**Two-finger parallel electric gripper for light robot arms**

**Who needs it and why**
- Users of small arms and mobile manipulators pick up boxes, bottles and lab ware.
- They need a slim gripper that runs from the arm's own supply and reports what it holds.

**Grip**
- Opening 0 to 71 mm, with the gripping faces parallel throughout
- 15 N grip force at any opening; 0.3 kg payload held by friction
- Full closing within 1 s without load
- Keeps its grip when power fails
- Repeats an opening within 1 mm and a set force within 2 N
- Fixed work may stand off centre, so one finger may meet it alone

**Size and mass**
- Within 130 x 28 x 180 mm (width, thickness, height) in every finger position
- Lowest 60 mm of the body no wider than 46 mm, connector excluded
- At most 275 g

**Must fit**
- Base: four M2.5 threads on 25 x 14 mm round a 10 mm H7 centring recess, 1.2 mm deep
- One narrow side: four M2.5 threads on 49 x 14 mm, the first pair 6 mm above the base
- The arm's cable: five-pin miniature bayonet socket with an M8 x 0.75 panel thread
- 24 V ±10%, at most 20 W; RS485 bus

**Environment**
- Indoors, 0 to 40 °C
- Drive and electronics protected to IP40; the finger mechanism may be open

**Volume**
- 500 a year

---

**1. What the fingers ask of the drive**

Each pad must press with 15 N at every opening. I choose 42 mm links that lean from 31.6° inward when closed to 18.7° outward when open. A finger then needs up to 15 N × 42 mm = 0.63 N m at its base.

There are two load cases:
- Normal grip: 15 N on both pads.
- Jam: fixed work meets one finger, and that finger takes the whole drive force.

**2. One upright drive for both fingers**

A drive lying across the body needs 36 mm of geared motor, 12 mm of screw bearings and about 22 mm for the nut's head and travel. That is 70 mm, against 46 mm allowed in the lowest 60 mm. It would have to lie above them, with its weight farther from the arm. Upright, it fits the slim body, so I choose that.

Two upright drives would move the fingers separately. A second one of the same size adds an estimated 47 g, which takes the gripper from 240 g to 287 g, over the limit. A smaller pair would still need two screws, two force sensors and two driver boards. So one linear servo stands near the centre line and moves both fingers.

**3. Couplers between rod and links**

Racks on the rod with 19 mm gear sectors on the links would need about 2 × 15 × 42 / 19 = 66 N. They put cut teeth in an open head. Two couplers need only reamed holes, so I use those and accept a ratio that changes with the opening.

Each coupler is 28 mm between pins. It runs from a crosshead pin 11 mm off centre to a pin 19 mm up the inner link. The rod travels 15.9 mm. For 15 N at the pads it must pull:
- 39 N fully open
- 78 N at about 25 mm opening, the worst place
- 69 N closed

Pivot friction brings the worst case to an estimated 81 N. The drive is rated at 85 N, with peaks of 100 N, and its force sensor ends a move at a limit that follows the opening.

**4. A screw that holds without current**

A ball screw would run back when the power fails and would need a brake. A plain M4 x 0.9 screw has a lead angle of 4.8°. At a friction of 0.12 on 60° flanks the friction angle is 7.9°, so it locks.

- Screw torque: 85 N × 1.71 mm × tan(4.8° + 7.9°) = 33 mN m.
- Reducer: 14:1, rated 35 mN m, peak 60.
- Motor: 33 / 14 / 0.8 = 2.9 mN m, or 0.7 A at 4.3 mN m/A. It loses 0.7² × 4.5 = 2.2 W, only while it squeezes.
- Speed: 1,200 rpm × 0.9 mm = 18 mm/s without load. A 0.7 mm lead would give 14 mm/s and take 1.14 s to close.

Thrust ball bearings on both sides of the screw's collar take thrust in both directions.

**5. Measuring force at the servo's foot**

Motor current is a poor measure of grip. At the 1.1 A limit the screw gets 53 mN m, which gives 138 N at a friction of 0.12 and 84 N at 0.24. So the whole servo hangs from a gauged 0.7 mm diaphragm, on a cross pin in the frame's floor. A close window in the frame steadies it sideways and lets it float lengthwise. A resistive strip beside the screw gives position; the controller needs both readings, because the ratio changes.

**6. One-sided work**

In a jam at full opening the drive's 100 N peak would put 100 N / cos 63.7° = 226 N on one coupler. Its sideways part is 203 N, which would bend the rod. Two acetal shoes at pin height run in grooves of the covers and would then take 101 N each, about 18 MPa on their flats. The grooves' upper ends also stop the opening.

The pad would press with 100 × 30.3 / 39.8 = 76 N, and the inner tip pivot would carry 172 N, or 86 N a bearing, against a static rating of about 50 N. The load would bend the 2 mm tip shaft with up to 500 MPa at its set-screw grooves, and stainless 303 yields at about 240 MPa. Nearly closed, 100 N would press one pad with 43 N and load each outer tip bearing with 51 N. Normal grip puts about 17 N on each bearing and 98 MPa in the shaft.

So the controller ends a move about 4 N above the thrust that a 15 N grip takes at that opening, friction included:
- 45 N fully open, where the grip takes 41 N. A jam leaves 86 × 0.45 = 39 N on a tip bearing and 500 × 0.45 = 225 MPa in the shaft.
- 85 N at about 25 mm opening, where the grip takes 81 N. A jam leaves about 31 N on a tip bearing.
- 76 N closed, where the grip takes 72 N. A jam leaves 51 × 0.76 = 39 N on a tip bearing, and again 225 MPa.

These sums load the pad's middle, 17.5 mm above the inner tip pivot. Work that meets only the pad's top, at 24 mm, raises the closed case to 39 × 24 / 17.5 = 53 N and 225 × 24 / 17.5 = 309 MPa, which is too much for both. The tip shafts need a stronger steel or shallower grooves, and the tip bearings a higher static rating.

**7. Fingers**

- Inner and outer links are 7075 aluminium, 17.5 mm wide and 6 mm thick. Closed, the bars' middle lines are 7.5 mm apart, so an eye of one clears the bar of the other by 0.8 mm.
- The inner link has a 3.2 mm slot for the 2.8 mm coupler. The outer link has a window that saves about 5 g.
- Base pivots turn in flanged 3 x 6 mm bearings in the covers, tip pivots in 2 x 5 mm bearings in the links' forks.
- The fingertip's 3 mm blade carries an 18 x 18 x 8 mm rubber cap.

**8. Housing**

A 19 mm frame stands between two equal 3 mm covers. This opens the bay from both faces and makes the thickness 25 mm. A crown bridge and two ear posts space the covers above the frame. The frame's web meets a land on each cover and shuts the board's bay off from the open head. Silicone fills the web's cable notch; it bonds to the frame only, so the servo still floats.

**9. Making 500 a year**

This volume does not carry casting dies, so the metal is cut from solid.

- **Frame, covers, crown bridge (6061):** milled and anodised. Each cover's bearing seats, dowel holes and guide groove are cut in one set-up.
- **Links, fingertips, couplers, crosshead (7075):** milled, with reamed bores.
- **Servo cases, front cap (6061) and sensor cap (7075):** milled. The motor case's board slot is broached, so it runs the full length.
- **Shafts, cross pins, lead screw, spacer, push rod (stainless 303):** turned; shafts, pins and the rod's shank are ground.
- **Ear posts (6061), drive nut and bushes (phosphor bronze):** turned.
- **Guide shoes (acetal):** milled.
- **Pads (NBR):** compression moulded, parted at the cap's mouth.
- **Two circuit boards (FR4):** etched and reflowed.
- **Bought:** geared motor, bearings, position strip, strain gauge, thermal switch, connector, plugs, pins and screws.

**10. Wiring**

No wire reaches the fingers. Five wires run from the connector to a keyed plug on the main board, which makes 8 V for the servo. A 2.3 mm four-core cable joins it to the driver board beside the motor. There is no room for plugs inside the servo, so those leads are soldered before its cases close.

The driver's firmware holds the stalled motor to 1.1 A. Should it hang, the motor could draw about 1.7 A, and 1.7² × 4.5 = 13 W would heat it until it can burn someone or start a fire. So a bimetal thermal switch sits on the driver board, over the pad that brings it the motor's heat. It is 1 mm high, in a channel that leaves 2 mm above the board. At 85 °C it opens the motor's supply without the firmware, and the screw keeps the grip.

**11. Assembly and service**

1. Bond the position strip into the front case. Fit screw and thrust bearings, and set 20 N of preload with the threaded spacer.
2. Screw the nut into the rod, run the rod onto the screw and fit the front cap.
3. Solder the driver board's thermal switch and leads, slide motor and board into the motor case, then close the servo with four tie screws and tighten the reducer's set screw.
4. Fit dowels and connector to the frame. Lower the servo through the window, press in its anchor pin and seal the notch.
5. Fit main board, plugs, crosshead and rear cover.
6. Stand the links in the rear cover. Pin the couplers, then fit fingertips, shims, shafts and pads.
7. Fit the front cover with its bridge and posts. Calibrate travel and force.

For service, eight screws free a cover, whose seats slip off the bearings. Tip shafts push out once their set screws are loose; the inner screw lies under the pad's tail, which is not bonded there. The tip bearings are held with retaining compound and are hard to replace.

**12. Check against the brief**

| Target | Verdict |
|---|---|
| 0 to 71 mm, parallel | Met: 2 × (30 + 42 × sin 18.75° − 8) = 71 mm; equal links, 42 mm each, on pivots 10.2 mm apart at base and tip |
| 15 N at any opening | To be tested: 81 N needed at worst against 85 N rated, a thin margin that rests on estimated friction |
| 0.3 kg | To be tested: 2 × 15 N × 0.4 friction = 12 N, four times the weight |
| Close in 1 s | 15.9 / 18 = 0.88 s; starting and stopping to be tested |
| Grip without power | Met by calculation at 0.12 friction; vibration to be tested |
| 1 mm and 2 N repeatability | To be tested |
| One-sided work | Missed at the pad's top: the thrust limits keep a jam at its middle to 39 N on a tip bearing against about 50 N, and to 225 MPa in its shaft against about 240 MPa, but at the top it reaches 53 N and 309 MPa, and overshoot adds to both. Tip shafts and bearings must be strengthened, then tested. The crosshead's joint to the rod is to be tested too |
| 130 x 28 x 180 mm | Met: 114.3 x 25 x 160.5 mm, tallest at 44 mm opening |
| Lower body 46 mm | Met: 41 mm |
| 275 g | Met: 223 g design mass; a piece-by-piece estimate gives 240 g |
| Mounting and connector | Base met: M2.5 on 25 x 14 mm, recess 10 H7 x 1.2 mm. Side threads (49 x 14 mm, from 6 mm up) and M8 x 0.75 socket are as asked, but the connector sits inside the side pattern, so a bracket there needs an opening for it. This stays open: the buyer must be asked whether that suits, or the side threads move to the other side, and the frame's upper dowel, which is in their way there, to this one |
| 24 V, 20 W, RS485 | Power met: 17 W peak, and 26.4 V × 0.7 A = 18.5 W at most; RS485 by the main board's transceiver. Its converter must be specified for 21.6 to 26.4 V |
| 0 to 40 °C, IP40 | To be tested; the head stays open |
| 500 a year | Met by the chosen processes |

Weak spots I accept:
- The tips rise and fall by 6.2 mm over the travel, which the arm must correct.
- The pad's tail has 0.15 mm a side in the inner link's fork.

Weak spots that must be tested before release:
- The thrust limits stand only about 4 N above a 15 N grip, whose friction is estimated. All limits, this margin and the overshoot when a finger strikes are to be tested.
- The thermal switch feels the motor only through the pad and the board. Its trip in a stall at full voltage is to be tested, and the layout of the board's other parts round it is to be checked.

design.py (build123d, millimetres) builds the pieces and their assembly, and ends with product, the parts list, where each made piece names the folder of its shop programs. Its other words: bodies: what moves as one, the first standing still; joins: how the copies of a body hold; joints: a tree, each at 0 in the pose drawn; stops: copies that meet at the end of a range; loops: pins that close a linkage; couples: gears, screws, belts and cables; cables: drawn only; order: each copy with the way it comes from, and how far; show: about six seconds of the product at work; stands: false if it is held, hung or bolted down; mounted: what a wall, door or bench holds; part_of: the larger machine; in_place: wound, tied or threaded where it sits; yearly: how many are made in a year; spec: the ratings, loads, sizes and flows of such a product; drives: what moves each axis; tools: tool points with their payload; unit: two parts of one bought reducer or screw; tolerances: datums, sizes and fits that matter, by piece. Part 1 of 2:

FILE: design.py
"""Two-finger parallel linkage electric gripper: 71 mm opening, 15 N, 24 V, RS485.

A linear servo stands in a frame between two covers. Its rod lifts a crosshead, whose two couplers
push the inner links apart. Flat pieces are drawn in XY with their thickness along Z; the servo's
pieces and all turned ones stand along Z.
"""
from math import asin, atan2, copysign, cos, degrees, hypot, radians, sin, tan

from build123d import *


# Linkage, open
OPENING = 71
INNER_PIVOT = (30, 92)
PIVOT_STEP = (10, -2)  # from each inner pivot to the outer one
LINK_LENGTH = 42
CROSS_PIN_AT = 19
PAD_REACH = 8  # from the inner tip pivot to the gripping face
COUPLER_LENGTH = 28
CROSSHEAD_PIN_X = 11  # gives the servo's 16 mm stroke

# Threads, fits and edges
PITCH = {1.6: 0.35, 2: 0.4, 2.5: 0.45, 3: 0.5, 4: 0.9, 6: 0.5, 8: 0.75, 10: 0.5}  # 4: the lead thread, with the 60 degree flanks of the coarsest tap
TAP_RUN_OUT = 3  # pitches drilled beyond a blind thread
TAP_LEAD = 1.5  # pitches at a tap's tip that cut no full thread
SLIP = 0.04  # comes off a shaft that slides or runs
PRESS = 0.03  # goes on a made shaft that is pressed
LEAD_IN = 0.3
SMALL_LEAD_IN = 0.15
EDGE_BREAK = 0.3
MICRO_D, MICRO_CLEAR, M2_CLEAR, M3_CLEAR = 1.6, 1.8, 2.2, 3.2

# Housing
BODY_WIDTH, BODY_THICK, BASE_RADIUS = 41, 25, 3
COVER_THICK, COVER_EDGE = 3, 1
FRAME_THICK = BODY_THICK - 2 * COVER_THICK
CROWN_Z, CROWN_WIDTH, CROWN_SLOPE, CROWN_RADIUS = 108, 20, 17, 5
EAR_X, EAR_UNDER_Z, EAR_UNDER_SLOPE = 45, 80, 5
EAR_TOP_RADIUS, EAR_UNDER_RADIUS, SHOULDER_RADIUS = 6, 8, 18
BRIDGE_HEIGHT, BRIDGE_RADIUS, BRIDGE_EDGE = 6, 2, 0.5
BRIDGE_ARCH = (10.4, 2, 4.1)  # over the rod screw: width, metal above it, radius
POST_D = 5
WALL, WALL_TOP, WALL_TOP_RADIUS = 3.5, 61, 2.5
FLOOR, WELL_WIDTH = 5.5, 23
BAY_Z, BAY_RADIUS, THROAT_WIDTH = (8, 52), 3.2, 26
WEB_THICK, WINDOW_PLAY, CABLE_NOTCH = 3, 0.1, (12.8, 4.6, 1.6)  # the web above the bay steadies the servo
POCKET_DEPTH, POCKET_MARGIN, POCKET_TOP = 1.8, 0.3, 100  # inside the covers
GUIDE_WIDTH, GUIDE_DEPTH, GUIDE_LAND, GUIDE_SPARE = 6, 1.5, 11, 1
FRAME_SCREWS = [(side * 17, z) for side in (-1, 1) for z in (3.4, 58)]
BRIDGE_SCREWS = [(side * 8, 105) for side in (-1, 1)]
POST_SCREWS = [(side * 32, 84) for side in (-1, 1)]
FRAME_SINK, HEAD_SINK = (4.6, 1.6), (4.3, 2)  # counterbores: diameter, depth
COVER_THREAD_DEPTH = 5.5
PIN_D, PIN_SLIP_D = 2, 2.02  # ISO 2338, and a hole that it slips into
DOWELS = [(-9, 2.8), (17.5, 53.8)]  # on a diagonal, where the frame is thick
DOWEL_LENGTH, DOWEL_SOCKET = 22, 2.1

# Mounting faces: 4 x M2.5-6H on 25 x 14 round a 10 H7 recess in the base, 4 x M2.5-6H on 49 x 14 in the side
BASE_PATTERN, BASE_THREAD_DEPTH = (25, 14), 5
CENTRING = (10, 1.2)
SIDE_PATTERN, SIDE_PATTERN_Z, SIDE_THREAD_DEPTH = (49, 14), 6, 4
MOUTH_D = 2.9  # the chamfer of these threads
ANCHOR_D, ANCHOR_PLAY, ANCHOR_Z, ANCHOR_PIN_LENGTH = 4.5, 0.1, 3.4, 18  # the servo's foot and its cross pin

# Links
LINK_WIDTH, LINK_THICK, EYE_RADIUS, EYE_BLEND = 17.5, 6, 3.65, 8
FORK_WIDTH, FORK_RADIUS = 12.3, 1.3
INNER_FORK_DEPTH, OUTER_FORK_DEPTH = 9.6, 6.2
WINDOW_LENGTH, WINDOW_AT = 23.5, 20
SLOT_WIDTH, SLOT_LENGTH, SLOT_AT = 3.2, 20, 18
SET_D, SET_LENGTH = 1.6, 2
LINK_SET_Z, TIP_SET_Z = 5, 3.5  # set screws, from the middle plane
SET_GROOVE = (2, 0.25)  # sinks the set screw, and keeps its burr off the bore
BASE_BEARING, BASE_FLANGE = (3, 6, 2.5), (7.2, 0.6)  # MF63ZZ
TIP_BEARING, BALL_D = (2, 5, 2.3), 1  # 682ZZ
BASE_SEAT, BASE_JOURNAL = BASE_BEARING[1] + 0.01, BASE_BEARING[0] + 0.004  # G7, so that a cover lifts off; m5
TIP_SEAT, TIP_JOURNAL = TIP_BEARING[1] - 0.01, TIP_BEARING[0] - 0.005  # N7; g5, so that a shaft pushes out
TIP_LIP_D, TIP_SHIM = 4.2, (6, 2.1, 0.1)
BASE_BORE, SHAFT_SLIP = 3.6, 0.02
SHAFT_END_PLAY = 0.1
COUPLER_THICK, COUPLER_EYE, COUPLER_EDGE = 2.8, 4, 1
COUPLER_HOLLOW, COUPLER_BLEND = 0.5, 12  # the shank's upper edge, from the line through its pins
COUPLER_LOWER_EYE = 3
BUSH_D, BUSH_LENGTH = 3.6, 3.1

# Fingertip and pad, from the inner tip pivot
TIP_WIDTH, FOOT_RADIUS = 12, 3.3
BLADE_THICK, BLADE_BLEND, BLADE_EDGE = 3, 5, 0.6
BLADE_TOP = 24.5
HEEL_DROP, HEEL_THICK, HEEL_BLEND = 7, 2, 2.1
PAD_TOP, PAD_HEIGHT, PAD_THICK, PAD_WIDTH = 26.5, 18, 8, 18
PAD_FACE, PAD_NOSE, PAD_EDGE, TAIL_EDGE, TAIL_SETBACK = 3.2, 2.5, 0.5, 0.8, 0.2
BLADE_X = PAD_FACE - PAD_REACH

# Crosshead
CROSSHEAD_HEIGHT, CROSSHEAD_WIDTH, CROSSHEAD_FORK_X = 6, 14, 5.5
HUB_LENGTH, HUB_WIDTH, HUB_Z = 8, 18, (3.2, 6.2)  # its underside and top, above the pins
NOSE_ROOM = (15.6, 11.2, 2.05)  # the servo's nose enters it as the fingers close
ROD_KEY, ROD_KEY_RADIUS, ROD_KEY_LENGTH, ROD_SOCKET = (4.2, 5.2), 1.3, 1.7, 1.5
CROSSHEAD_PIN_LENGTH, CROSSHEAD_STOP_D, CROSSHEAD_SET_Z = 12, 1.7, 4
SHOE_HEIGHT, SHOE_FLAT, SHOE_PLAY = 1.8, 5, 0.1
SHOE_TONGUE, SHOE_TONGUE_LENGTH, SHOE_SOCKET, SHOE_PRESS = (5.2, 3.6), 3.2, 3.6, 0.06

# Linear servo
CASE, CASE_RADIUS = (15.6, 12.6), 1.8
NOSE, NOSE_RADIUS, NOSE_BLEND = (12.6, 10.4), 1.5, 4
CASE_X, NOSE_X = 1.5, 1.1  # their middles, from the rod's axis
SENSOR_GAP, SENSOR_LENGTH, SENSOR_SPIGOT, FOOT_LENGTH = 1, 3, 0.7, 5.2
DIAPHRAGM, DIAPHRAGM_D, GAUGE, LEAD_ROOM = 0.7, 8.4, (8, 4.6, 0.2), 1.4
MOTOR_CASE_LENGTH, COLLAR_LENGTH, CAP_LENGTH, CAP_SPIGOT = 24, 26, 2, 1
MOTOR_D, MOTOR_LENGTH, REDUCER_LENGTH, REDUCTION = 10, 24, 12, 14
MOTOR_BORE, REDUCER_SEAT, TERMINAL_Y, TERMINAL_LENGTH = 10.05, 13, 1.5, 1
REDUCER_SET, REDUCER_SET_Z = (2, 2.5), 9.5  # the set screw in the collar's corner
RIB_GROOVES, RIB_PITCH, RIB_START, RIB_GROOVE = 7, 2, 9, (0.8, 0.3)
CHANNEL_X, CHANNEL_WIDTH, CHANNEL_NECK, CHANNEL_DEPTH = (5.3, 8.5), 8.2, 3.2, 12.8  # the driver board's room
RAIL_GAP, BOARD_SLOT = 6, (0.9, 7.2)  # in the motor case the channel narrows, and the board's edges run in a slot
OUTLET_D, GROMMET, CABLE_D = 3.2, (4.2, 0.8, 0.3), 2.3  # grommet: across its flanges, their thickness outside and inside
TIE_PATTERN, TIE_LENGTH, TIE_NOTCH = (9.2, 9.2), 30, (1.6, 0.9)
CAP_PATTERN, CAP_NOTCH, MICRO_DEPTH = (9.4, 7.2), (1.55, 0.9), 4.6
THRUST_BEARING, THRUST_WASHER, THRUST_PLAY = (4, 9, 4), 1.2, 0.03  # F4-9M
SPACER_LENGTH, SPACER_NOSE, SPACER_BORE, SPACER_HOLES = 3, (8.8, 1.4), 4.6, (6.8, 1.2)
SPACER_TAKE_UP = 0.3  # full thread ahead of the spacer, for setting the preload
CHAMBER_LENGTH, CHAMBER_D, CHAMBER_X, KEY_WIDTH, KEY_BLEND = 24, 7.6, 6.5, 5.2, 1.6
WIRE_HOLE_X, WIRE_HOLE_D = 6.4, 2
SCREW_D, SCREW_LENGTH, SCREW_PLAIN, SCREW_PLAY = 4, 26, 3.4, 0.02  # M4 x 0.9; lengths from the collar
FLANK_PLAY = 0.06  # comes off the lead screw's pitch diameter
SCREW_COLLAR, SCREW_TAIL, SCREW_SLOT, COUPLING_GAP = (7, 1), 6.7, (1.6, 3), 0.3
NUT_D, NUT_LENGTH, NUT_NOSE = 6, 5.6, (5.3, 1.5)
HEAD_LENGTH, HEAD_X, HEAD_PLAY = 6.2, 4, 0.12  # the rod's head, which holds the nut
ROD_D, ROD_LENGTH, ROD_BORE, ROD_THREAD, ROD_PLAY = 6, 27.5, 4.2, (3, 5.2), 0.06
STRIP, STRIP_X = (0.5, 2.4, 20), 6.15
WIPER_FOOT, WIPER_LEAF, WIPER_PRESS = (0.4, 1.2), (4.4, 1.6, 0.1), 0.4
BOND_LINE = 0.05
DRIVER_BOARD, DRIVER_BOARD_X, DRIVER_BOARD_Z, THERMAL_PAD = (34, 7, 0.8), 5.7, 1, (3, 23)
THERMAL_SWITCH, SWITCH_TABS, SWITCH_AT = (6, 2.8, 1), (11, 2, 0.2), 14  # along the driver board, over the thermal pad
MOTOR_PADS, CABLE_PADS, GAUGE_PADS, STRIP_PADS = (1.1, 0), (3.3, 0), (3.8, 2.3), (33.1, 0)  # on the driver board
LEAD_PITCH, SLACK_RADIUS = 1.4, 3.2

# Connector: five-pin bayonet socket with an M8 x 0.75 panel thread and one flat
CONNECTOR_Z, CONNECTOR_FLANGE, CONNECTOR_SHELL, CONNECTOR_BORE = 21, (10.2, 1.5), (7.7, 6.8), 6.3
CONNECTOR_THREAD, CONNECTOR_NUT, CONNECTOR_FLAT, CONNECTOR_PLAY = (8, 6.2), (10, 2), 3.5, 0.1
CONTACTS, CONTACT_D, CONTACT_CIRCLE, CONTACT_Z, INSULATOR_TOP = 5, 0.8, 1.7, (-8, 5.8), 1.5
BAYONET, BAYONET_Z, CONNECTOR_KEY = (1.3, 9.2), 4.5, (0.7, 1)

# Main board and its plugs (JST PH, 2 A a contact)
MAIN_BOARD, MAIN_BOARD_RADIUS, MAIN_BOARD_Y = (32.6, 42.6, 1), 2.8, 9.1
BOARD_PATTERN, LUG_SIZE, LUG_THICK, LUG_RADIUS = (27, 37), 5.8, 3, 2
PLUG_PITCH, SOCKET_WIDTH, SOCKET_HEIGHT, SOCKET_FLOOR, PLUG_HEIGHT = 2, 5, 6.6, 1.8, 6.8
SERVO_CORES, WIRE_D = 4, 0.8
BUS_SOCKET, SERVO_SOCKET = (-12.3, 6.5), (12.5, 8.5)  # on the board, from its middle

# Places worked out from the sizes
OUTER_PIVOT = (INNER_PIVOT[0] + PIVOT_STEP[0], INNER_PIVOT[1] + PIVOT_STEP[1])
DOWEL_SOCKETS = [(side * x, z) for x, z in DOWELS for side in (1, -1)]  # so that a cover fits either face
BAY_MIDDLE = sum(BAY_Z) / 2
BAY_WIDTH = BODY_WIDTH - 2 * WALL
WEB_TOP = BAY_Z[1] + WEB_THICK
SENSOR_Z = FLOOR + SENSOR_GAP
GAUGE_TOP = SENSOR_Z + DIAPHRAGM + GAUGE[2]
MOTOR_CASE_Z = SENSOR_Z + SENSOR_LENGTH
FRONT_CASE_Z = MOTOR_CASE_Z + MOTOR_CASE_LENGTH
SPACER_Z = FRONT_CASE_Z + REDUCER_SEAT
REDUCER_Z = SPACER_Z - REDUCER_LENGTH
MOTOR_Z = REDUCER_Z - MOTOR_LENGTH
THRUST_Z = SPACER_Z + SPACER_LENGTH + THRUST_BEARING[2] + SCREW_COLLAR[1]  # the collar's upper face
THRUST_SEAT = THRUST_Z + THRUST_BEARING[2] - FRONT_CASE_Z
SPACER_THREAD_END = REDUCER_SEAT + SPACER_LENGTH - SPACER_NOSE[1] + SPACER_TAKE_UP + TAP_LEAD * PITCH[MOTOR_D]
THRUST_SEAT_START = SPACER_THREAD_END + 1.5 * PITCH[MOTOR_D]
NUT_THREAD = NUT_LENGTH - 1.5 * PITCH[NUT_D]  # its depth in the rod
FRONT_CASE_LENGTH = THRUST_SEAT + CHAMBER_LENGTH
OUTLET_Z = DRIVER_BOARD_Z + CABLE_PADS[0]
BOARD_SLOT_X = DRIVER_BOARD_X + DRIVER_BOARD[2] / 2
CASE_TOP = CASE_X + CASE[0] / 2
CAP_Z = FRONT_CASE_Z + FRONT_CASE_LENGTH
TIE_SCREWS, CAP_SCREWS = ([(at + i * x / 2, j * y / 2) for i in (-1, 1) for j in (-1, 1)] for at, (x, y) in ((0, TIE_PATTERN), (NOSE_X, CAP_PATTERN)))
FRAME_SIDE = Plane((-BODY_WIDTH / 2, 0, 0), x_dir=(0, 1, 0), z_dir=(-1, 0, 0))
FRAME_WEB = Plane((0, WEB_TOP, 0), x_dir=(1, 0, 0), z_dir=(0, 1, 0))
OUTLET_PLACE = Location((CASE_TOP, 0, OUTLET_Z), (0, 90, 0))  # on the motor case
REDUCER_SET_PLACE = Pos(Z=REDUCER_SET_Z) * Rot(0, 0, 225) * Rot(0, 90, 0)  # on the front case
FLANGE_GAP = FRAME_THICK - 2 * BASE_FLANGE[1]
UP = (Align.CENTER, Align.CENTER, Align.MIN)
DOWN = (Align.CENTER, Align.CENTER, Align.MAX)
ABOVE = (Align.CENTER, Align.MIN)


def link_angle(opening):
    """The links' lean, outward from upright, at this gap between the pads."""
    return degrees(asin((opening / 2 + PAD_REACH - INNER_PIVOT[0]) / LINK_LENGTH))


def along(pivot, length, lean):
    return pivot[0] + length * sin(radians(lean)), pivot[1] + length * cos(radians(lean))


def coupler_pose(opening):
    """The crosshead's height and the couplers' lean at this gap."""
    x, z = along(INNER_PIVOT, CROSS_PIN_AT, link_angle(opening))
    lean = asin((x - CROSSHEAD_PIN_X) / COUPLER_LENGTH)
    return z - COUPLER_LENGTH * cos(lean), degrees(lean)


LEAN = link_angle(OPENING)
CROSSHEAD_Z, COUPLER_LEAN = coupler_pose(OPENING)
STROKE = CROSSHEAD_Z - coupler_pose(0)[0]
ROD_Z = CROSSHEAD_Z + HUB_Z[0] + ROD_SOCKET - ROD_LENGTH
INNER_TIP, OUTER_TIP = (along(pivot, LINK_LENGTH, LEAN) for pivot in (INNER_PIVOT, OUTER_PIVOT))
CROSS_PIN = along(INNER_PIVOT, CROSS_PIN_AT, LEAN)
BASE_PIVOTS = [(side * x, z) for side in (1, -1) for x, z in (INNER_PIVOT, OUTER_PIVOT)]


# Features that several pieces share

def tapped_hole(d, depth):
    Hole(d / 2, depth)
    Hole((d - PITCH[d]) / 2, depth + TAP_RUN_OUT * PITCH[d])


def mounting_hole(depth):
    tapped_hole(2.5, depth)
    Cone(0, MOUTH_D / 2, MOUTH_D / 2, align=DOWN, mode=Mode.SUBTRACT)


def seat(d, depth, lead_in=LEAD_IN):
    Hole(d / 2, depth)
    Cone(d / 2, d / 2 + lead_in, lead_in, align=DOWN, mode=Mode.SUBTRACT)


def both_faces(thickness, points):
    """Places on the top and the bottom face of a piece that is centred on XY, looking outward."""
    return [Location((x, y, way * thickness / 2), (90 - 90 * way, 0, 0)) for way in (1, -1) for x, y in points]


def nearest(vertices, x, y):
    return vertices.sort_by_distance((x, y, 0))[0]


def end_edges(part):
    groups = part.edges().group_by(Axis.Z)
    return groups[0] + groups[-1]


def bone(length, width, eye, blend):
    with BuildSketch() as sketch:
        Rectangle(width, length, align=ABOVE)
        with Locations((0, 0), (0, length)):
            Circle(eye)
        fillet(sketch.vertices().filter_by(lambda v: abs(abs(v.X) - width / 2) < 1e-6), blend)
    return sketch.sketch


# Housing

def cover_outline():
    waist = BODY_WIDTH / 2
    corners = [
        (waist, 0, BASE_RADIUS),
        (waist, EAR_UNDER_Z, SHOULDER_RADIUS),
        (EAR_X, EAR_UNDER_Z + (EAR_X - waist) * tan(radians(EAR_UNDER_SLOPE)), EAR_UNDER_RADIUS),
        (EAR_X, CROWN_Z - (EAR_X - CROWN_WIDTH / 2) * tan(radians(CROWN_SLOPE)), EAR_TOP_RADIUS),
        (CROWN_WIDTH / 2, CROWN_Z, CROWN_RADIUS),
    ]
    corners += [(-x, y, radius) for x, y, radius in reversed(corners)]
    with BuildSketch() as sketch:
        Polygon(*[(x, y) for x, y, _ in corners], align=None)
        for x, y, radius in corners:
            fillet(nearest(sketch.vertices(), x, y), radius)
    return sketch.sketch


def cover_pocket():
    """Lightens the cover and clears the main board's screws; it leaves a land for the guide groove,
    and one on the frame's web, which shuts the board's bay off from the open head."""
    with BuildSketch() as sketch:
        with Locations((0, WEB_TOP + POCKET_MARGIN)):
            Rectangle(THROAT_WIDTH - 2 * POCKET_MARGIN, POCKET_TOP - WEB_TOP - POCKET_MARGIN, align=ABOVE)
        with Locations((0, CROSSHEAD_Z)):
            SlotCenterToCenter(2 * (STROKE + GUIDE_SPARE) + SHOE_FLAT, GUIDE_LAND, rotation=90, mode=Mode.SUBTRACT)
        levels = sketch.vertices().group_by(Axis.Y)
        fillet(levels[0] + levels[-1], BAY_RADIUS)
        with Locations((0, BAY_MIDDLE)):
            RectangleRounded(BAY_WIDTH - 2 * POCKET_MARGIN, BAY_Z[1] - BAY_Z[0] - 2 * POCKET_MARGIN, BAY_RADIUS)
    return sketch.sketch


def guide_groove():
    """A guide shoe of the crosshead runs in it; its upper end stops the opening."""
    with BuildSketch() as sketch:
        with Locations((0, CROSSHEAD_Z - (STROKE + GUIDE_SPARE) / 2)):
            SlotCenterToCenter(STROKE + GUIDE_SPARE + SHOE_FLAT, GUIDE_WIDTH, rotation=90)
    return sketch.sketch


def make_cover():
    with BuildPart() as cover:
        extrude(cover_outline(), COVER_THICK)
        fillet(cover.edges().group_by(Axis.Z)[-1], COVER_EDGE)
        extrude(cover_pocket(), POCKET_DEPTH, mode=Mode.SUBTRACT)
        extrude(guide_groove(), GUIDE_DEPTH, mode=Mode.SUBTRACT)
        with Locations(Plane.XY.offset(COVER_THICK)):
            for places, (d, depth) in ((FRAME_SCREWS, FRAME_SINK), (BRIDGE_SCREWS + POST_SCREWS, HEAD_SINK)):
                with Locations(*places):
                    CounterBoreHole(M2_CLEAR / 2, d / 2, depth)
        with Locations(Rot(0, 180, 0)):
            with Locations(*BASE_PIVOTS):
                seat(BASE_SEAT, COVER_THICK)
            with Locations(*DOWEL_SOCKETS):
                seat(PIN_SLIP_D, DOWEL_SOCKET, SMALL_LEAD_IN)
    return cover.part


def frame_bay():
    """The main board's bay, and the well below it for the servo's sensor."""
    with BuildSketch() as sketch:
        with Locations((0, BAY_MIDDLE)):
            RectangleRounded(BAY_WIDTH, BAY_Z[1] - BAY_Z[0], BAY_RADIUS)
        with Locations((0, FLOOR)):
            RectangleRounded(WELL_WIDTH, BAY_MIDDLE, BAY_RADIUS, align=ABOVE)
    return sketch.sketch


def frame_outline():
    """A U whose walls thicken where the threads are, tied by a web above the bay."""
    with BuildSketch() as sketch:
        Rectangle(BODY_WIDTH, WALL_TOP, align=ABOVE)
        fillet(sketch.vertices().group_by(Axis.Y)[0], BASE_RADIUS)
        add(frame_bay(), mode=Mode.SUBTRACT)
        with Locations((0, WEB_TOP)):
            RectangleRounded(THROAT_WIDTH, WALL_TOP, BAY_RADIUS, align=ABOVE, mode=Mode.SUBTRACT)
        fillet(sketch.vertices().group_by(Axis.Y)[-1], WALL_TOP_RADIUS)
    return sketch.sketch


def lug_opening():
    """What stays open between the main board's four lugs."""
    with BuildSketch() as sketch:
        with Locations((0, FLOOR)):
            RectangleRounded(WELL_WIDTH, BAY_Z[1] - FLOOR, BAY_RADIUS, align=ABOVE)
        with Locations((0, BAY_MIDDLE)):
            RectangleRounded(BAY_WIDTH, BAY_Z[1] - BAY_Z[0] - 2 * LUG_SIZE, BAY_RADIUS)
        corners = sketch.vertices().filter_by(lambda v: abs(abs(v.X) - WELL_WIDTH / 2) < 1e-6)
        fillet(corners.sort_by_distance((0, BAY_MIDDLE, 0))[:4], LUG_RADIUS)
    return sketch.sketch


def servo_window():
    """It takes the servo's side forces and lets it float along its axis. The notch passes the servo's cable."""
    reach, width, radius = CABLE_NOTCH
    with BuildSketch() as sketch:
        add(case_section(-WINDOW_PLAY / 2))
        RectangleRounded(reach, width, radius, align=(Align.MIN, Align.CENTER))
    return sketch.sketch


def connector_section(play=0):
    """The connector's thread, and its flat toward the base."""
    with BuildSketch() as sketch:
        Circle((CONNECTOR_THREAD[0] + play) / 2)
        split(bisect_by=Plane.YZ.offset(-CONNECTOR_FLAT - play / 2))
    return sketch.sketch


def make_frame():
    with BuildPart() as frame:
        extrude(frame_outline(), FRAME_THICK / 2, both=True)
        chamfer(end_edges(frame), EDGE_BREAK)
        with BuildSketch(Plane.XY.offset(-MAIN_BOARD_Y)):
            add(frame_bay())
            add(lug_opening(), mode=Mode.SUBTRACT)
        extrude(amount=LUG_THICK)
        with Locations((0, BAY_MIDDLE)), GridLocations(*BOARD_PATTERN, 2, 2):
            Hole(1)
        with Locations(*both_faces(FRAME_THICK, FRAME_SCREWS)):
            tapped_hole(2, COVER_THREAD_DEPTH)
        with Locations(*both_faces(FRAME_THICK, [*DOWELS, (0, ANCHOR_Z)])):
            seat(PIN_D, FRAME_THICK, SMALL_LEAD_IN)
        extrude(FRAME_WEB * servo_window(), WEB_THICK + 0.5, both=True, mode=Mode.SUBTRACT)
        extrude(FRAME_WEB * case_section(-WINDOW_PLAY / 2 - LEAD_IN), -LEAD_IN, taper=45, mode=Mode.SUBTRACT)
        with Locations(FRAME_WEB.offset(FLOOR - WEB_TOP)):
            seat(ANCHOR_D, FLOOR)
        with Locations(Plane.XZ):
            seat(*CENTRING)
            with GridLocations(*BASE_PATTERN, 2, 2):
                mounting_hole(BASE_THREAD_DEPTH)
        extrude(FRAME_SIDE * Pos(CONNECTOR_Z, 0) * connector_section(CONNECTOR_PLAY), -WALL - 0.3, mode=Mode.SUBTRACT)
        with Locations(FRAME_SIDE), Locations((SIDE_PATTERN_Z + SIDE_PATTERN[0] / 2, 0)), GridLocations(*SIDE_PATTERN, 2, 2):
            mounting_hole(SIDE_THREAD_DEPTH)
    return frame.part


def make_crown_bridge():
    arch_width, arch_web, arch_radius = BRIDGE_ARCH
    with BuildPart() as bridge:
        with BuildSketch() as outline:
            add(cover_outline())
            with Locations((0, CROWN_Z)):
                Rectangle(CROWN_WIDTH + 1, 2 * BRIDGE_HEIGHT, mode=Mode.INTERSECT)
            fillet(outline.vertices().group_by(Axis.Y)[1], BRIDGE_EDGE)
            fillet(outline.vertices().group_by(Axis.Y)[0], BRIDGE_RADIUS)
            with Locations((0, CROWN_Z - arch_web)):
                RectangleRounded(arch_width, 2 * BRIDGE_HEIGHT, arch_radius, align=(Align.CENTER, Align.MAX), mode=Mode.SUBTRACT)
        extrude(amount=FRAME_THICK / 2, both=True)
        with Locations(*both_faces(FRAME_THICK, BRIDGE_SCREWS)):
            tapped_hole(2, COVER_THREAD_DEPTH)
    return bridge.part


def make_ear_post():
    with BuildPart() as post:
        Cylinder(POST_D / 2, FRAME_THICK)
        chamfer(end_edges(post), EDGE_BREAK)
        with Locations(*both_faces(FRAME_THICK, [(0, 0)])):
            tapped_hole(2, COVER_THREAD_DEPTH)
    return post.part


# Fingers

def link_fork(depth):
    with BuildSketch(Plane.YZ) as sketch:
        with Locations((LINK_LENGTH - depth, 0)):
            RectangleRounded(depth + EYE_RADIUS + FORK_RADIUS + 0.2, FORK_WIDTH, FORK_RADIUS, align=(Align.MIN, Align.CENTER))
    return sketch.sketch


def link_blank(fork_depth):
    """A bar with a barrel for the base shaft at the origin and a fork at its far end, whose two bearings stop on lips."""
    with BuildPart() as link:
        extrude(bone(LINK_LENGTH, LINK_THICK, EYE_RADIUS, EYE_BLEND), LINK_WIDTH / 2, both=True)
        chamfer(end_edges(link), EDGE_BREAK)
        extrude(link_fork(fork_depth), LINK_THICK, both=True, mode=Mode.SUBTRACT)
        with Locations(*both_faces(LINK_WIDTH, [(0, 0)])):
            seat(BASE_BORE, LINK_WIDTH)
        with Locations(*both_faces(LINK_WIDTH, [(0, LINK_LENGTH)])):
            seat(TIP_SEAT, TIP_BEARING[2], SMALL_LEAD_IN)
            Hole(TIP_LIP_D / 2)
        with Locations(Plane.YZ), Locations((0, LINK_SET_Z)):
            Hole(SET_D / 2, LINK_THICK)
    return link.part


def link_window():
    with BuildSketch(Plane.YZ) as sketch:
        with Locations((WINDOW_AT, 0)):
            RectangleRounded(WINDOW_LENGTH, FORK_WIDTH, FORK_RADIUS)
    return sketch.sketch


def link_slot():
    with BuildSketch(Plane.YZ) as sketch:
        with Locations((SLOT_AT, 0)):
            SlotOverall(SLOT_LENGTH, SLOT_WIDTH)
    return sketch.sketch


def make_outer_link():
    with BuildPart() as link:
        add(link_blank(OUTER_FORK_DEPTH))
        extrude(link_window(), LINK_THICK, both=True, mode=Mode.SUBTRACT)
    return link.part


def make_inner_link():
    with BuildPart() as link:
        add(link_blank(INNER_FORK_DEPTH))
        extrude(link_slot(), LINK_THICK, both=True, mode=Mode.SUBTRACT)
        with Locations(*both_faces(LINK_WIDTH, [(0, CROSS_PIN_AT)])):
            seat(PIN_SLIP_D, LINK_WIDTH, SMALL_LEAD_IN)
        with Locations(Plane.YZ), Locations((CROSS_PIN_AT, LINK_SET_Z)):
            Hole(SET_D / 2, LINK_THICK)
    return link.part


def make_fingertip():
    slope = degrees(atan2(PIVOT_STEP[1], PIVOT_STEP[0]))
    with BuildPart() as tip:
        with BuildSketch() as outline:
            SlotCenterToCenter(2 * hypot(*PIVOT_STEP), 2 * FOOT_RADIUS, rotation=slope)
            split(bisect_by=Plane.YZ.offset(BLADE_X))
            with Locations((BLADE_X, 0)):
                Rectangle(BLADE_THICK, BLADE_TOP, align=Align.MIN)
                Rectangle(HEEL_THICK, HEEL_DROP, align=(Align.MIN, Align.MAX))
            fillet(nearest(outline.vertices(), BLADE_X + BLADE_THICK, FOOT_RADIUS), BLADE_BLEND)
            fillet(nearest(outline.vertices(), BLADE_X + HEEL_THICK, -FOOT_RADIUS), HEEL_BLEND)
            fillet(outline.vertices().group_by(Axis.Y)[0] + outline.vertices().group_by(Axis.Y)[-1], BLADE_EDGE)
        extrude(amount=TIP_WIDTH / 2, both=True)
        chamfer(end_edges(tip), EDGE_BREAK)
        with Locations(*both_faces(TIP_WIDTH, [(0, 0), PIVOT_STEP])):
            seat(PIN_SLIP_D, TIP_WIDTH)
        with Locations(Location((*PIVOT_STEP, TIP_SET_Z), (0, 90, 0)), Location((0, 0, TIP_SET_Z), (0, -90, 0))):
            Cylinder(SET_D / 2, PAD_REACH, align=UP, mode=Mode.SUBTRACT)
    return tip.part


def blade_room():
    mouth = PAD_TOP - PAD_HEIGHT
    with BuildPart() as room:
        with Locations((BLADE_X, mouth)):
            Box(BLADE_THICK, BLADE_TOP - mouth, TIP_WIDTH, align=(Align.MIN, Align.MIN, Align.CENTER))
    return room.part


def make_pad():
    mouth = PAD_TOP - PAD_HEIGHT
    with BuildPart() as pad:
        with BuildSketch() as outline:
            with Locations((-PAD_REACH, mouth)):
                Rectangle(PAD_THICK, PAD_HEIGHT, align=Align.MIN)
            fillet(nearest(outline.vertices(), 0, PAD_TOP), PAD_NOSE)
        extrude(amount=PAD_WIDTH / 2, both=True)
        fillet(end_edges(pad).filter_by(lambda edge: edge.center().Y > mouth + 1), PAD_EDGE)
        with Locations((BLADE_X, mouth)):
            Box(PAD_FACE - TAIL_SETBACK, mouth + HEEL_DROP, TIP_WIDTH, align=(Align.MAX, Align.MAX, Align.CENTER))
        tail_face = pad.faces().filter_by(Plane.YZ).sort_by(Axis.X)[1]
        fillet(tail_face.edges().sort_by(Axis.Y)[:3], TAIL_EDGE)
        add(blade_room(), mode=Mode.SUBTRACT)
    return pad.part


def set_grooves(body_d, at):
    """One each side of the middle, so that the shaft goes in either way round."""
    width, depth = SET_GROOVE
    with BuildSketch(Plane.XZ) as sketch:
        with Locations((body_d / 2, -at), (body_d / 2, at)):
            Rectangle(2 * depth, width)
    return sketch.sketch


def make_base_shaft():
    """Its shoulders touch only the inner rings of two MF63ZZ bearings."""
    with BuildPart() as shaft:
        Cylinder(BASE_JOURNAL / 2, FLANGE_GAP + 2 * BASE_BEARING[2])
        chamfer(end_edges(shaft), LEAD_IN)
        Cylinder((BASE_BORE - SHAFT_SLIP) / 2, FLANGE_GAP - SHAFT_END_PLAY)
        revolve(set_grooves(BASE_BORE - SHAFT_SLIP, LINK_SET_Z), mode=Mode.SUBTRACT)
    return shaft.part


def make_tip_shaft():
    """With its set screw loose, it pushes out through two 682ZZ bearings."""
    with BuildPart() as shaft:
        Cylinder(TIP_JOURNAL / 2, LINK_WIDTH)
        chamfer(end_edges(shaft), LEAD_IN)
        revolve(set_grooves(TIP_JOURNAL, TIP_SET_Z), mode=Mode.SUBTRACT)
    return shaft.part


def make_cross_pin():
    """It ends flush with both faces of the inner link."""
    with BuildPart() as pin:
        Cylinder(PIN_D / 2, LINK_WIDTH)
        chamfer(end_edges(pin), SMALL_LEAD_IN)
    return pin.part


def coupler_outline():
    """Its back runs straight from eye to eye. Its upper edge is hollowed, to keep it out of the way of the work."""
    taper = asin((COUPLER_EYE - COUPLER_LOWER_EYE) / COUPLER_LENGTH)
    eyes = [(0, COUPLER_LOWER_EYE), (COUPLER_LENGTH, COUPLER_EYE)]
    with BuildSketch() as sketch:
        back = [(radius * cos(taper), y - radius * sin(taper)) for y, radius in eyes]
        Polygon(*back, (-COUPLER_HOLLOW, COUPLER_LENGTH), (-COUPLER_HOLLOW, 0), align=None)
        for y, radius in eyes:
            with Locations((0, y)):
                Circle(radius)
        fillet(sketch.vertices().filter_by(lambda v: abs(v.X + COUPLER_HOLLOW) < 1e-6), COUPLER_BLEND)
    return sketch.sketch


def make_coupler():
    with BuildPart() as coupler:
        extrude(coupler_outline(), COUPLER_THICK / 2, both=True)
        fillet(end_edges(coupler), COUPLER_EDGE)
        with Locations(*both_faces(COUPLER_THICK, [(0, 0), (0, COUPLER_LENGTH)])):
            seat(BUSH_D, COUPLER_THICK, SMALL_LEAD_IN)
    return coupler.part


# From the rod to the couplers

def make_coupler_bush():
    with BuildPart() as bush:
        Cylinder((BUSH_D + PRESS) / 2, BUSH_LENGTH)
        chamfer(end_edges(bush), SMALL_LEAD_IN)
        Hole((PIN_D + SLIP) / 2)
    return bush.part


def crosshead_forks():
    with BuildSketch(Plane.XZ) as sketch:
        with GridLocations(2 * CROSSHEAD_PIN_X, 0, 2, 1):
            SlotOverall(2 * (CROSSHEAD_PIN_X - CROSSHEAD_FORK_X), SLOT_WIDTH)
    return sketch.sketch


def shoe_tongue(press=0):
    with BuildSketch() as sketch:
        SlotOverall(SHOE_TONGUE[0] + press, SHOE_TONGUE[1] + press)
    return sketch.sketch


def rod_key(play=0):
    with BuildSketch() as sketch:
        RectangleRounded(ROD_KEY[0] + play, ROD_KEY[1] + play, ROD_KEY_RADIUS + play / 2)
    return sketch.sketch


def nose_room():
    with BuildSketch(Plane.XZ) as sketch:
        RectangleRounded(*NOSE_ROOM)
    return sketch.sketch


def make_crosshead():
    """A stirrup: its hub sits on the rod's key, and its two beams carry the pins beside the servo's nose."""
    pins = [(-CROSSHEAD_PIN_X, 0), (CROSSHEAD_PIN_X, 0)]
    underside = Plane.XZ.offset(-HUB_Z[0])
    with BuildPart() as head:
        with BuildSketch():
            SlotCenterToCenter(2 * CROSSHEAD_PIN_X, CROSSHEAD_HEIGHT)
        extrude(amount=CROSSHEAD_WIDTH / 2, both=True)
        with Locations((0, HUB_Z[1])):
            Box(HUB_LENGTH, HUB_Z[1] + CROSSHEAD_HEIGHT / 2, HUB_WIDTH, align=(Align.CENTER, Align.MAX, Align.CENTER))
        with BuildSketch(*both_faces(HUB_WIDTH, [(0, 0)])):
            add(shoe_tongue())
        extrude(amount=-SHOE_SOCKET, mode=Mode.SUBTRACT)
        hub_ends = head.faces().sort_by(Axis.Z)
        chamfer([edge for k in (0, -1) for edge in hub_ends[k].inner_wires()[0].edges()], LEAD_IN)
        extrude(nose_room(), HUB_Z[0], both=True, mode=Mode.SUBTRACT)
        extrude(crosshead_forks(), CROSSHEAD_HEIGHT, both=True, mode=Mode.SUBTRACT)
        with Locations(Plane.XY.offset(CROSSHEAD_WIDTH / 2)), Locations(*pins):
            seat(PIN_SLIP_D, (CROSSHEAD_WIDTH + CROSSHEAD_PIN_LENGTH) / 2)
            Hole(CROSSHEAD_STOP_D / 2)
        with Locations(*[Location((x, 0, CROSSHEAD_SET_Z), (-90, 0, 0)) for x, _ in pins]):
            Cylinder(SET_D / 2, CROSSHEAD_HEIGHT, align=UP, mode=Mode.SUBTRACT)
        extrude(underside * rod_key(SLIP), -ROD_SOCKET, mode=Mode.SUBTRACT)
        extrude(underside * rod_key(SLIP + 2 * LEAD_IN), -LEAD_IN, taper=45, mode=Mode.SUBTRACT)
        with Locations(underside):
            Hole(M3_CLEAR / 2)
    return head.part


def make_guide_shoe():
    """Its flats take the side force of a one-sided grip: 45 N a shoe at the thrust limit, 100 N at the drive's peak."""
    with BuildPart() as shoe:
        with BuildSketch():
            SlotCenterToCenter(SHOE_FLAT, GUIDE_WIDTH - SHOE_PLAY, rotation=90)
        extrude(amount=SHOE_HEIGHT)
        extrude(shoe_tongue(SHOE_PRESS), -SHOE_TONGUE_LENGTH)
        chamfer(end_edges(shoe), SMALL_LEAD_IN)
    return shoe.part


# Linear servo

def case_section(inset=0):
    with BuildSketch() as sketch:
        with Locations((CASE_X, 0)):
            RectangleRounded(CASE[0] - 2 * inset, CASE[1] - 2 * inset, CASE_RADIUS - inset)
    return sketch.sketch


def nose_section():
    with BuildSketch() as sketch:
        with Locations((NOSE_X, 0)):
            RectangleRounded(*NOSE, NOSE_RADIUS)
    return sketch.sketch


def motor_room(bore, width=CHANNEL_WIDTH):
    """The motor's bore, and the driver board's channel beside it."""
    middle = sum(CHANNEL_X) / 2
    with BuildSketch() as sketch:
        Circle(bore / 2)
        Rectangle(middle, CHANNEL_NECK, align=(Align.MIN, Align.CENTER))
        with Locations((middle, 0)):
            SlotOverall(width, CHANNEL_X[1] - CHANNEL_X[0], rotation=90)
    return sketch.sketch


def chamber_section(play=0):
    """The rod's head slides in it, keyed by the groove that also holds the position strip."""
    width = KEY_WIDTH - play
    with BuildSketch() as sketch:
        Circle((CHAMBER_D - play) / 2)
        SlotCenterPoint((CHAMBER_X / 4, 0), (CHAMBER_X - KEY_WIDTH / 2, 0), width)
        fillet(sketch.vertices().filter_by(lambda v: abs(hypot(v.X, v.Y) - (CHAMBER_D - play) / 2) < 1e-6 and abs(v.Y) > 1), KEY_BLEND)
    return sketch.sketch


def corner_notches(screws, radius):
    """Open corners, in which screw heads lie."""
    reach = 2.5 * radius
    with BuildSketch() as sketch:
        with Locations(*[(x + copysign(reach - radius, x), y + copysign(reach - radius, y)) for x, y in screws]):
            RectangleRounded(2 * reach, 2 * reach, radius)
    return sketch.sketch


def make_sensor_cap():
    """All thrust passes from its rim to its solid foot through the gauged diaphragm.
    The foot hangs on a cross pin, so no screw strains the diaphragm."""
    top = SENSOR_LENGTH + SENSOR_SPIGOT
    with BuildPart() as cap:
        extrude(case_section(), SENSOR_LENGTH)
        Cylinder((MOTOR_BORE - SLIP) / 2, top, align=UP)
        Cylinder((ANCHOR_D - ANCHOR_PLAY) / 2, FOOT_LENGTH, align=DOWN)
        chamfer(end_edges(cap), SMALL_LEAD_IN)
        with Locations((0, 0, top)):
            Hole(DIAPHRAGM_D / 2, top - DIAPHRAGM)
        extrude(Pos(Z=top) * motor_room(DIAPHRAGM_D), -SENSOR_SPIGOT - LEAD_ROOM, mode=Mode.SUBTRACT)
        extrude(corner_notches(TIE_SCREWS, TIE_NOTCH[0]), TIE_NOTCH[1], mode=Mode.SUBTRACT)
        with Locations(*TIE_SCREWS):
            Hole(MICRO_CLEAR / 2)
        with Locations(Plane.XZ), Locations((0, ANCHOR_Z - SENSOR_Z)):
            Hole(PIN_SLIP_D / 2)
    return cap.part


def outlet_section(width):
    """Open to the motor case's rear end, so that the driver board slides in with its cable soldered on."""
    with BuildSketch() as sketch:
        Circle(width / 2)
        Rectangle(OUTLET_Z, width, align=(Align.MIN, Align.CENTER))
    return sketch.sketch


def make_motor_case():
    with BuildPart() as case:
        extrude(case_section(), MOTOR_CASE_LENGTH)
        groove = case_section() - case_section(RIB_GROOVE[1])
        with BuildSketch(*[Plane.XY.offset(RIB_START + k * RIB_PITCH) for k in range(RIB_GROOVES)]):
            add(groove)
        extrude(amount=RIB_GROOVE[0], mode=Mode.SUBTRACT)
        extrude(motor_room(MOTOR_BORE, RAIL_GAP), MOTOR_CASE_LENGTH, mode=Mode.SUBTRACT)
        with Locations((BOARD_SLOT_X, 0)):
            Box(*BOARD_SLOT, MOTOR_CASE_LENGTH, align=UP, mode=Mode.SUBTRACT)
        with Locations(Rot(180, 0, 0)):
            seat(MOTOR_BORE, MOTOR_CASE_LENGTH)
        with Locations(*TIE_SCREWS):
            Hole(MICRO_CLEAR / 2)
        extrude(OUTLET_PLACE * outlet_section(OUTLET_D), -OUTLET_D / 2, mode=Mode.SUBTRACT)
    return case.part


def make_front_case():
    with BuildPart() as case:
        Box(2 * CASE[0], 2 * CASE[0], COLLAR_LENGTH, align=UP)
        extrude(nose_section(), FRONT_CASE_LENGTH)
        shoulder = case.faces().filter_by(Plane.XY).sort_by(Axis.Z)[1]
        fillet(shoulder.inner_wires()[0].edges(), NOSE_BLEND)
        extrude(case_section(), FRONT_CASE_LENGTH, mode=Mode.INTERSECT)
        extrude(motor_room(MOTOR_BORE), CHANNEL_DEPTH, mode=Mode.SUBTRACT)
        extrude(Pos(Z=FRONT_CASE_LENGTH) * chamber_section(), -CHAMBER_LENGTH, mode=Mode.SUBTRACT)
        with Locations(Rot(180, 0, 0)):
            seat(MOTOR_BORE, REDUCER_SEAT)
            CounterBoreHole((MOTOR_D - PITCH[MOTOR_D]) / 2, MOTOR_D / 2, SPACER_THREAD_END, THRUST_SEAT_START)
            with Locations((0, 0, -THRUST_SEAT_START)):
                seat(THRUST_BEARING[1] + THRUST_PLAY, THRUST_SEAT - THRUST_SEAT_START, SMALL_LEAD_IN)
            with Locations((WIRE_HOLE_X, 0)):
                Hole(WIRE_HOLE_D / 2, THRUST_SEAT)
            with Locations(*TIE_SCREWS):
                tapped_hole(MICRO_D, MICRO_DEPTH)
        with Locations((0, 0, FRONT_CASE_LENGTH)):
            seat(CHAMBER_D, CAP_SPIGOT, SMALL_LEAD_IN)
            with Locations(*CAP_SCREWS):
                tapped_hole(MICRO_D, MICRO_DEPTH)
        with Locations(REDUCER_SET_PLACE):
            Cylinder(REDUCER_SET[0] / 2, CASE[0], align=UP, mode=Mode.SUBTRACT)
    return case.part


def make_front_cap():
    """Its spigot centres the rod's guide in the chamber."""
    with BuildPart() as cap:
        extrude(nose_section(), CAP_LENGTH)
        Cylinder((CHAMBER_D - SLIP) / 2, CAP_SPIGOT, align=DOWN)
        extrude(Pos(Z=CAP_LENGTH) * corner_notches(CAP_SCREWS, CAP_NOTCH[0]), -CAP_NOTCH[1], mode=Mode.SUBTRACT)
        with Locations(Location((0, 0, -CAP_SPIGOT), (180, 0, 0))):
            seat(ROD_D, CAP_LENGTH + CAP_SPIGOT)
        with Locations(*CAP_SCREWS):
            Hole(MICRO_CLEAR / 2)
    return cap.part


def make_lead_screw():
    """Its collar runs between two thrust bearings, which slip over the thread's crests and onto the journals."""
    end = -SCREW_COLLAR[1] - SCREW_TAIL
    with BuildPart() as screw:
        with Locations((0, 0, end)):
            Cylinder((SCREW_D - SCREW_PLAY) / 2, SCREW_LENGTH - end, align=UP)
        chamfer(end_edges(screw), LEAD_IN)
        Cylinder(SCREW_COLLAR[0] / 2, SCREW_COLLAR[1], align=DOWN)
        with Locations((0, 0, end)):  # for the reducer's flatted shaft
            Box(2 * SCREW_D, *SCREW_SLOT, align=UP, mode=Mode.SUBTRACT)
    return screw.part


def make_bearing_spacer():
    """A ring threaded M10 x 0.5 into the front case. It takes up the bearings' play, and bears the opening thrust."""
    with BuildPart() as spacer:
        Cylinder(MOTOR_D / 2, SPACER_LENGTH - SPACER_NOSE[1], align=UP)
        Cylinder(SPACER_NOSE[0] / 2, SPACER_LENGTH, align=UP)
        Hole(SPACER_BORE / 2)
        with GridLocations(SPACER_HOLES[0], 0, 2, 1):  # for a pin driver
            Hole(SPACER_HOLES[1] / 2)
    return spacer.part

def make_drive_nut():
    """M4 x 0.9 inside and M6 x 0.5 outside. It is screwed into the rod on a mandrel until its nose seats."""
    with BuildPart() as nut:
        Cylinder(NUT_D / 2, NUT_LENGTH - NUT_NOSE[1], align=UP)
        Cylinder(NUT_NOSE[0] / 2, NUT_LENGTH, align=UP)
        Hole(SCREW_D / 2)
    return nut.part


def head_section():
    with BuildSketch() as sketch:
        add(chamber_section(HEAD_PLAY))
        split(bisect_by=Plane.YZ.offset(HEAD_X), keep=Keep.BOTTOM)
    return sketch.sketch


def make_push_rod():
    with BuildPart() as rod:
        extrude(head_section(), HEAD_LENGTH)
        Cylinder((ROD_D - ROD_PLAY) / 2, ROD_LENGTH - ROD_KEY_LENGTH, align=UP)
        chamfer(rod.edges().group_by(Axis.Z)[-1], SMALL_LEAD_IN)
        extrude(rod_key(), ROD_LENGTH)
        Hole(ROD_THREAD[0] / 2)
        with Locations(Rot(180, 0, 0)):
            Hole(NUT_D / 2, NUT_THREAD)
            CounterBoreHole(ROD_BORE / 2, (NUT_D - PITCH[NUT_D]) / 2, NUT_LENGTH, ROD_LENGTH - ROD_THREAD[1])
    return rod.part


# Boards

def make_main_board():
    with BuildPart() as board:
        with BuildSketch():
            RectangleRounded(*MAIN_BOARD[:2], MAIN_BOARD_RADIUS)
            with GridLocations(*BOARD_PATTERN, 2, 2):
                Circle(M2_CLEAR / 2, mode=Mode.SUBTRACT)
        extrude(amount=MAIN_BOARD[2])
    return board.part


def make_driver_board():
    with BuildPart() as board:
        Box(*DRIVER_BOARD, align=(Align.MIN, Align.CENTER, Align.MIN))
    return board.part


# Bought parts, to their catalogue sizes

def make_screw(d, length, head_d, head_height, dome, hex_key=None):
    """A round-headed screw with a hexagon socket, or else a cross recess."""
    with BuildPart() as screw:
        Cylinder(head_d / 2, head_height, align=UP)
        fillet(screw.edges().group_by(Axis.Z)[-1], dome)
        Cylinder(d / 2, length, align=DOWN)
        chamfer(screw.edges().group_by(Axis.Z)[0], 0.12 * d)
        with BuildSketch(Plane.XY.offset(head_height)):
            if hex_key:
                RegularPolygon(hex_key / 2, 6, major_radius=False)
            else:
                Rectangle(d, d / 4)
                Rectangle(d / 4, d)
        extrude(amount=-0.65 * head_height, mode=Mode.SUBTRACT)
    return screw.part


def make_set_screw(d=SET_D, length=SET_LENGTH):
    with BuildPart() as screw:
        Cylinder(d / 2, length, align=DOWN)
        chamfer(screw.edges().group_by(Axis.Z)[0], 0.12 * d)
        with BuildSketch():
            RegularPolygon(0.22 * d, 6, major_radius=False)
        extrude(amount=-d / 2, mode=Mode.SUBTRACT)
    return screw.part


def make_ring(outside, bore, thickness):
    with BuildPart() as ring:
        Cylinder(outside / 2, thickness, align=UP)
        Hole(bore / 2)
    return ring.part


def make_pin(length):
    with BuildPart() as pin:
        Cylinder(PIN_D / 2, length, align=UP)
        chamfer(end_edges(pin), 0.2)
    return pin.part


def make_nut(d, across_flats, height):
    with BuildPart() as nut:
        with BuildSketch():
            RegularPolygon(across_flats / 2, 6, major_radius=False)
            Circle(d / 2, mode=Mode.SUBTRACT)
        extrude(amount=height)
    return nut.part


def make_inner_ring(bore, outside, width):
    with BuildPart() as ring:
        Cylinder(bore / 2 + 0.45, width, align=UP)
        with Locations((0, 0, width / 2)):
            Torus((bore + outside) / 4, BALL_D / 2 + 0.02, mode=Mode.SUBTRACT)
        Hole(bore / 2)
    return ring.part


def make_outer_ring(bore, outside, width, flange=None):
    """The outer ring with its balls and two sunk shields."""
    with BuildPart() as ring:
        Cylinder(outside / 2, width, align=UP)
        if flange:
            Cylinder(flange[0] / 2, flange[1], align=UP)
        with Locations((0, 0, 0), (0, 0, width)):
            Hole(outside / 2 - 0.4, 0.2)
        Hole(bore / 2 + 0.48)
        with Locations((0, 0, width / 2)):
            Torus((bore + outside) / 4, BALL_D / 2)
    return ring.part


def make_thrust_race():
    """The housing washer of a thrust bearing, with its caged balls. The shaft washer lies below it."""
    bore, outside, height = THRUST_BEARING
    with BuildPart() as race:
        with Locations((0, 0, height)):
            Cylinder(outside / 2, THRUST_WASHER, align=DOWN)
            Cylinder(outside / 2 - 0.3, height - THRUST_WASHER - 0.03, align=DOWN)
        Hole(bore / 2 + 0.1)
    return race.part


def make_motor():
    """The can, and the magnet that stands inside the winding."""
    with BuildPart() as motor:
        Cylinder(MOTOR_D / 2, MOTOR_LENGTH, align=DOWN)
        with Locations((0, 0, -MOTOR_LENGTH)), GridLocations(0, 2 * TERMINAL_Y, 1, 2):
            Box(1, 0.3, TERMINAL_LENGTH, align=DOWN)
        with Locations((0, 0, -1.5)):
            Cylinder(MOTOR_D / 2 - 0.6, MOTOR_LENGTH - 4, align=DOWN, mode=Mode.SUBTRACT)
            Cylinder(MOTOR_D / 2 - 1.4, MOTOR_LENGTH - 6, align=DOWN)
        Hole(0.53, MOTOR_LENGTH - 0.5)
    return motor.part


def make_motor_rotor():
    """Bell winding, shaft and sun pinion."""
    with BuildPart() as rotor:
        with Locations((0, 0, -1.6)):
            Cylinder(MOTOR_D / 2 - 0.75, MOTOR_LENGTH - 4.2, align=DOWN)
            Cylinder(MOTOR_D / 2 - 1.25, MOTOR_LENGTH - 5.5, align=DOWN, mode=Mode.SUBTRACT)
        Cylinder(0.5, MOTOR_LENGTH - 0.6, align=DOWN)
        Cylinder(0.5, 1, align=UP)
        with Locations((0, 0, 0.3)):
            Cylinder(1.4, REDUCER_LENGTH - 6.6, align=UP)
    return rotor.part


def make_reducer():
    with BuildPart() as reducer:
        Cylinder(MOTOR_D / 2, REDUCER_LENGTH, align=UP)
        Hole(MOTOR_D / 2 - 0.8, REDUCER_LENGTH - 3)
        Hole(1.53)
    return reducer.part


def make_reducer_output():
    """The last planet carrier, and its shaft with two flats."""
    reach = COUPLING_GAP + SCREW_SLOT[1] - 0.2
    with BuildPart() as output:
        Cylinder(1.5, reach, align=UP)
        Box(3, SCREW_SLOT[0] - SLIP, reach, align=UP, mode=Mode.INTERSECT)
        Cylinder(1.5, 4, align=DOWN)
        with Locations((0, 0, -3.1)):
            Cylinder(MOTOR_D / 2 - 1, 3, align=DOWN)
    return output.part


def make_position_strip():
    with BuildPart() as strip:
        Box(*STRIP, align=(Align.MAX, Align.CENTER, Align.MAX))
    return strip.part


def make_wiper():
    """A contact leaf with a spoon tip on an insulating foot, drawn 0.4 into the strip: 0.17 N, 300 MPa."""
    (foot, root), (length, width, thick) = WIPER_FOOT, WIPER_LEAF
    reach = STRIP_X - STRIP[0] - HEAD_X + WIPER_PRESS
    face = [(foot, root), (reach, root + length), (reach - 0.3, root + length + 0.5)]
    with BuildPart() as wiper:
        with BuildSketch(Plane.XZ):
            Rectangle(foot, root, align=Align.MIN)
            Polygon(*face, *[(x - thick, z) for x, z in reversed(face)], align=None)
        extrude(amount=width / 2, both=True)
    return wiper.part


def make_thermal_pad():
    """It insulates the driver board from the motor, and leads the motor's heat to the board's thermistor and thermal switch."""
    width, length = THERMAL_PAD
    with BuildPart() as pad:
        Box(DRIVER_BOARD_X, width, length, align=(Align.MIN, Align.CENTER, Align.MIN))
        Hole(MOTOR_D / 2)
    return pad.part


def make_thermal_switch():
    """It opens the motor's supply when the motor overheats, whatever the firmware does."""
    with BuildPart() as switch:
        Box(*THERMAL_SWITCH, align=UP)
        Box(*SWITCH_TABS, align=UP)
    return switch.part


def make_grommet():
    """It grips the cable's jacket and slides into the outlet, where the sensor cap shuts it in."""
    across, outer, inner = GROMMET
    wall = CASE_TOP - CHANNEL_X[1]
    with BuildPart() as grommet:
        extrude(outlet_section(across), outer)
        extrude(outlet_section(OUTLET_D), -wall)
        with Locations((0, 0, -wall)):
            Box(OUTLET_Z, across, inner, align=(Align.MIN, Align.CENTER, Align.MAX))
        Hole(CABLE_D / 2)
    return grommet.part


def make_notch_seal():
    """Sealant that shuts the web's cable notch once the servo is in. The servo is greased there, so that it still floats."""
    with BuildPart() as seal:
        with BuildSketch():
            add(servo_window())
            add(case_section(-WINDOW_PLAY / 2), mode=Mode.SUBTRACT)
        extrude(amount=WEB_THICK)
    return seal.part


def make_connector_shell():
    with BuildPart() as shell:
        Cylinder(CONNECTOR_FLANGE[0] / 2, CONNECTOR_FLANGE[1], align=UP)
        chamfer(shell.edges().group_by(Axis.Z)[-1], EDGE_BREAK)
        Cylinder(CONNECTOR_SHELL[0] / 2, CONNECTOR_SHELL[1], align=UP)
        extrude(connector_section(), -CONNECTOR_THREAD[1])
        chamfer(end_edges(shell), 0.2)
        with Locations(Location((0, 0, BAYONET_Z), (90, 0, 0))):
            Cylinder(BAYONET[0] / 2, BAYONET[1])
        Hole(CONNECTOR_BORE / 2)
        with Locations((0, CONNECTOR_BORE / 2, INSULATOR_TOP)):  # the plug's key
            Box(*CONNECTOR_KEY, CONNECTOR_SHELL[1] - INSULATOR_TOP - 0.3, align=UP)
    return shell.part


def make_connector_insulator():
    with BuildPart() as insulator:
        Cylinder(CONNECTOR_BORE / 2, INSULATOR_TOP, align=UP)
        Cylinder(CONNECTOR_BORE / 2, CONNECTOR_THREAD[1], align=DOWN)
        with PolarLocations(CONTACT_CIRCLE, CONTACTS):
            Hole((CONTACT_D - PRESS) / 2)
    return insulator.part


def make_connector_contact():
    with BuildPart() as contact:
        with Locations((0, 0, CONTACT_Z[0])):
            Cylinder(CONTACT_D / 2, CONTACT_Z[1] - CONTACT_Z[0], align=UP)
            Cylinder(0.6, 1.5, align=UP)  # solder cup
        fillet(contact.edges().group_by(Axis.Z)[-1], 0.3)
    return contact.part


def plug_section(ways, play=0):
    """A plug's body with its polarising rib."""
    with BuildSketch() as sketch:
        Rectangle(3.4 + play, (ways + 1) * PLUG_PITCH - 0.2 + play)
        Rectangle(SOCKET_WIDTH / 2 + play, 2 + play, align=(Align.MIN, Align.CENTER))
    return sketch.sketch


def make_socket(ways):
    with BuildPart() as socket:
        Box(SOCKET_WIDTH, (ways + 2) * PLUG_PITCH, SOCKET_HEIGHT, align=UP)
        extrude(Pos(Z=SOCKET_FLOOR) * plug_section(ways, SLIP), SOCKET_HEIGHT, mode=Mode.SUBTRACT)
    return socket.part


def make_plug(ways):
    with BuildPart() as plug:
        extrude(plug_section(ways), PLUG_HEIGHT)
    return plug.part


# Assembly. Copies -1 belong to the right finger and -2 to the left one.

SIDES = (1, -1)


def flat(point, lean=0, side=1, y=0):
    """Stands a flat piece up at a point of the right finger, or at its twin on the left."""
    return Pos(side * point[0], y, point[1]) * Rot(0, side * lean, 0) * Rot(90, 0, 0)


def fingertip_place(side):
    return Rot(0, 0, 90 - 90 * side) * flat(INNER_TIP)


def facing(points, y):
    """Places y from the middle plane that look outward: all those in front, then all behind."""
    return [Location((x, -way * y, z), (90 * way, 0, 0)) for way in (1, -1) for x, z in points]


def set_screw_place(x, y, z, shaft_d, way):
    return Pos(x, y, z) * Rot(0, 90 * way, 0) * Pos(Z=shaft_d / 2 + SET_LENGTH)


BASE_NECK, TIP_NECK = (d - 2 * SET_GROOVE[1] for d in (BASE_BORE - SHAFT_SLIP, TIP_JOURNAL))
CROSSHEAD_PIN = (CROSSHEAD_PIN_X, CROSSHEAD_Z)
TIP_PIVOTS = [(side * x, z) for side in SIDES for x, z in (INNER_TIP, OUTER_TIP)]
CONNECTOR_PLACE = Location((-BODY_WIDTH / 2, 0, CONNECTOR_Z), (0, -90, 0))
MAIN_BOARD_PLACE = flat((0, BAY_MIDDLE), y=MAIN_BOARD_Y + MAIN_BOARD[2])
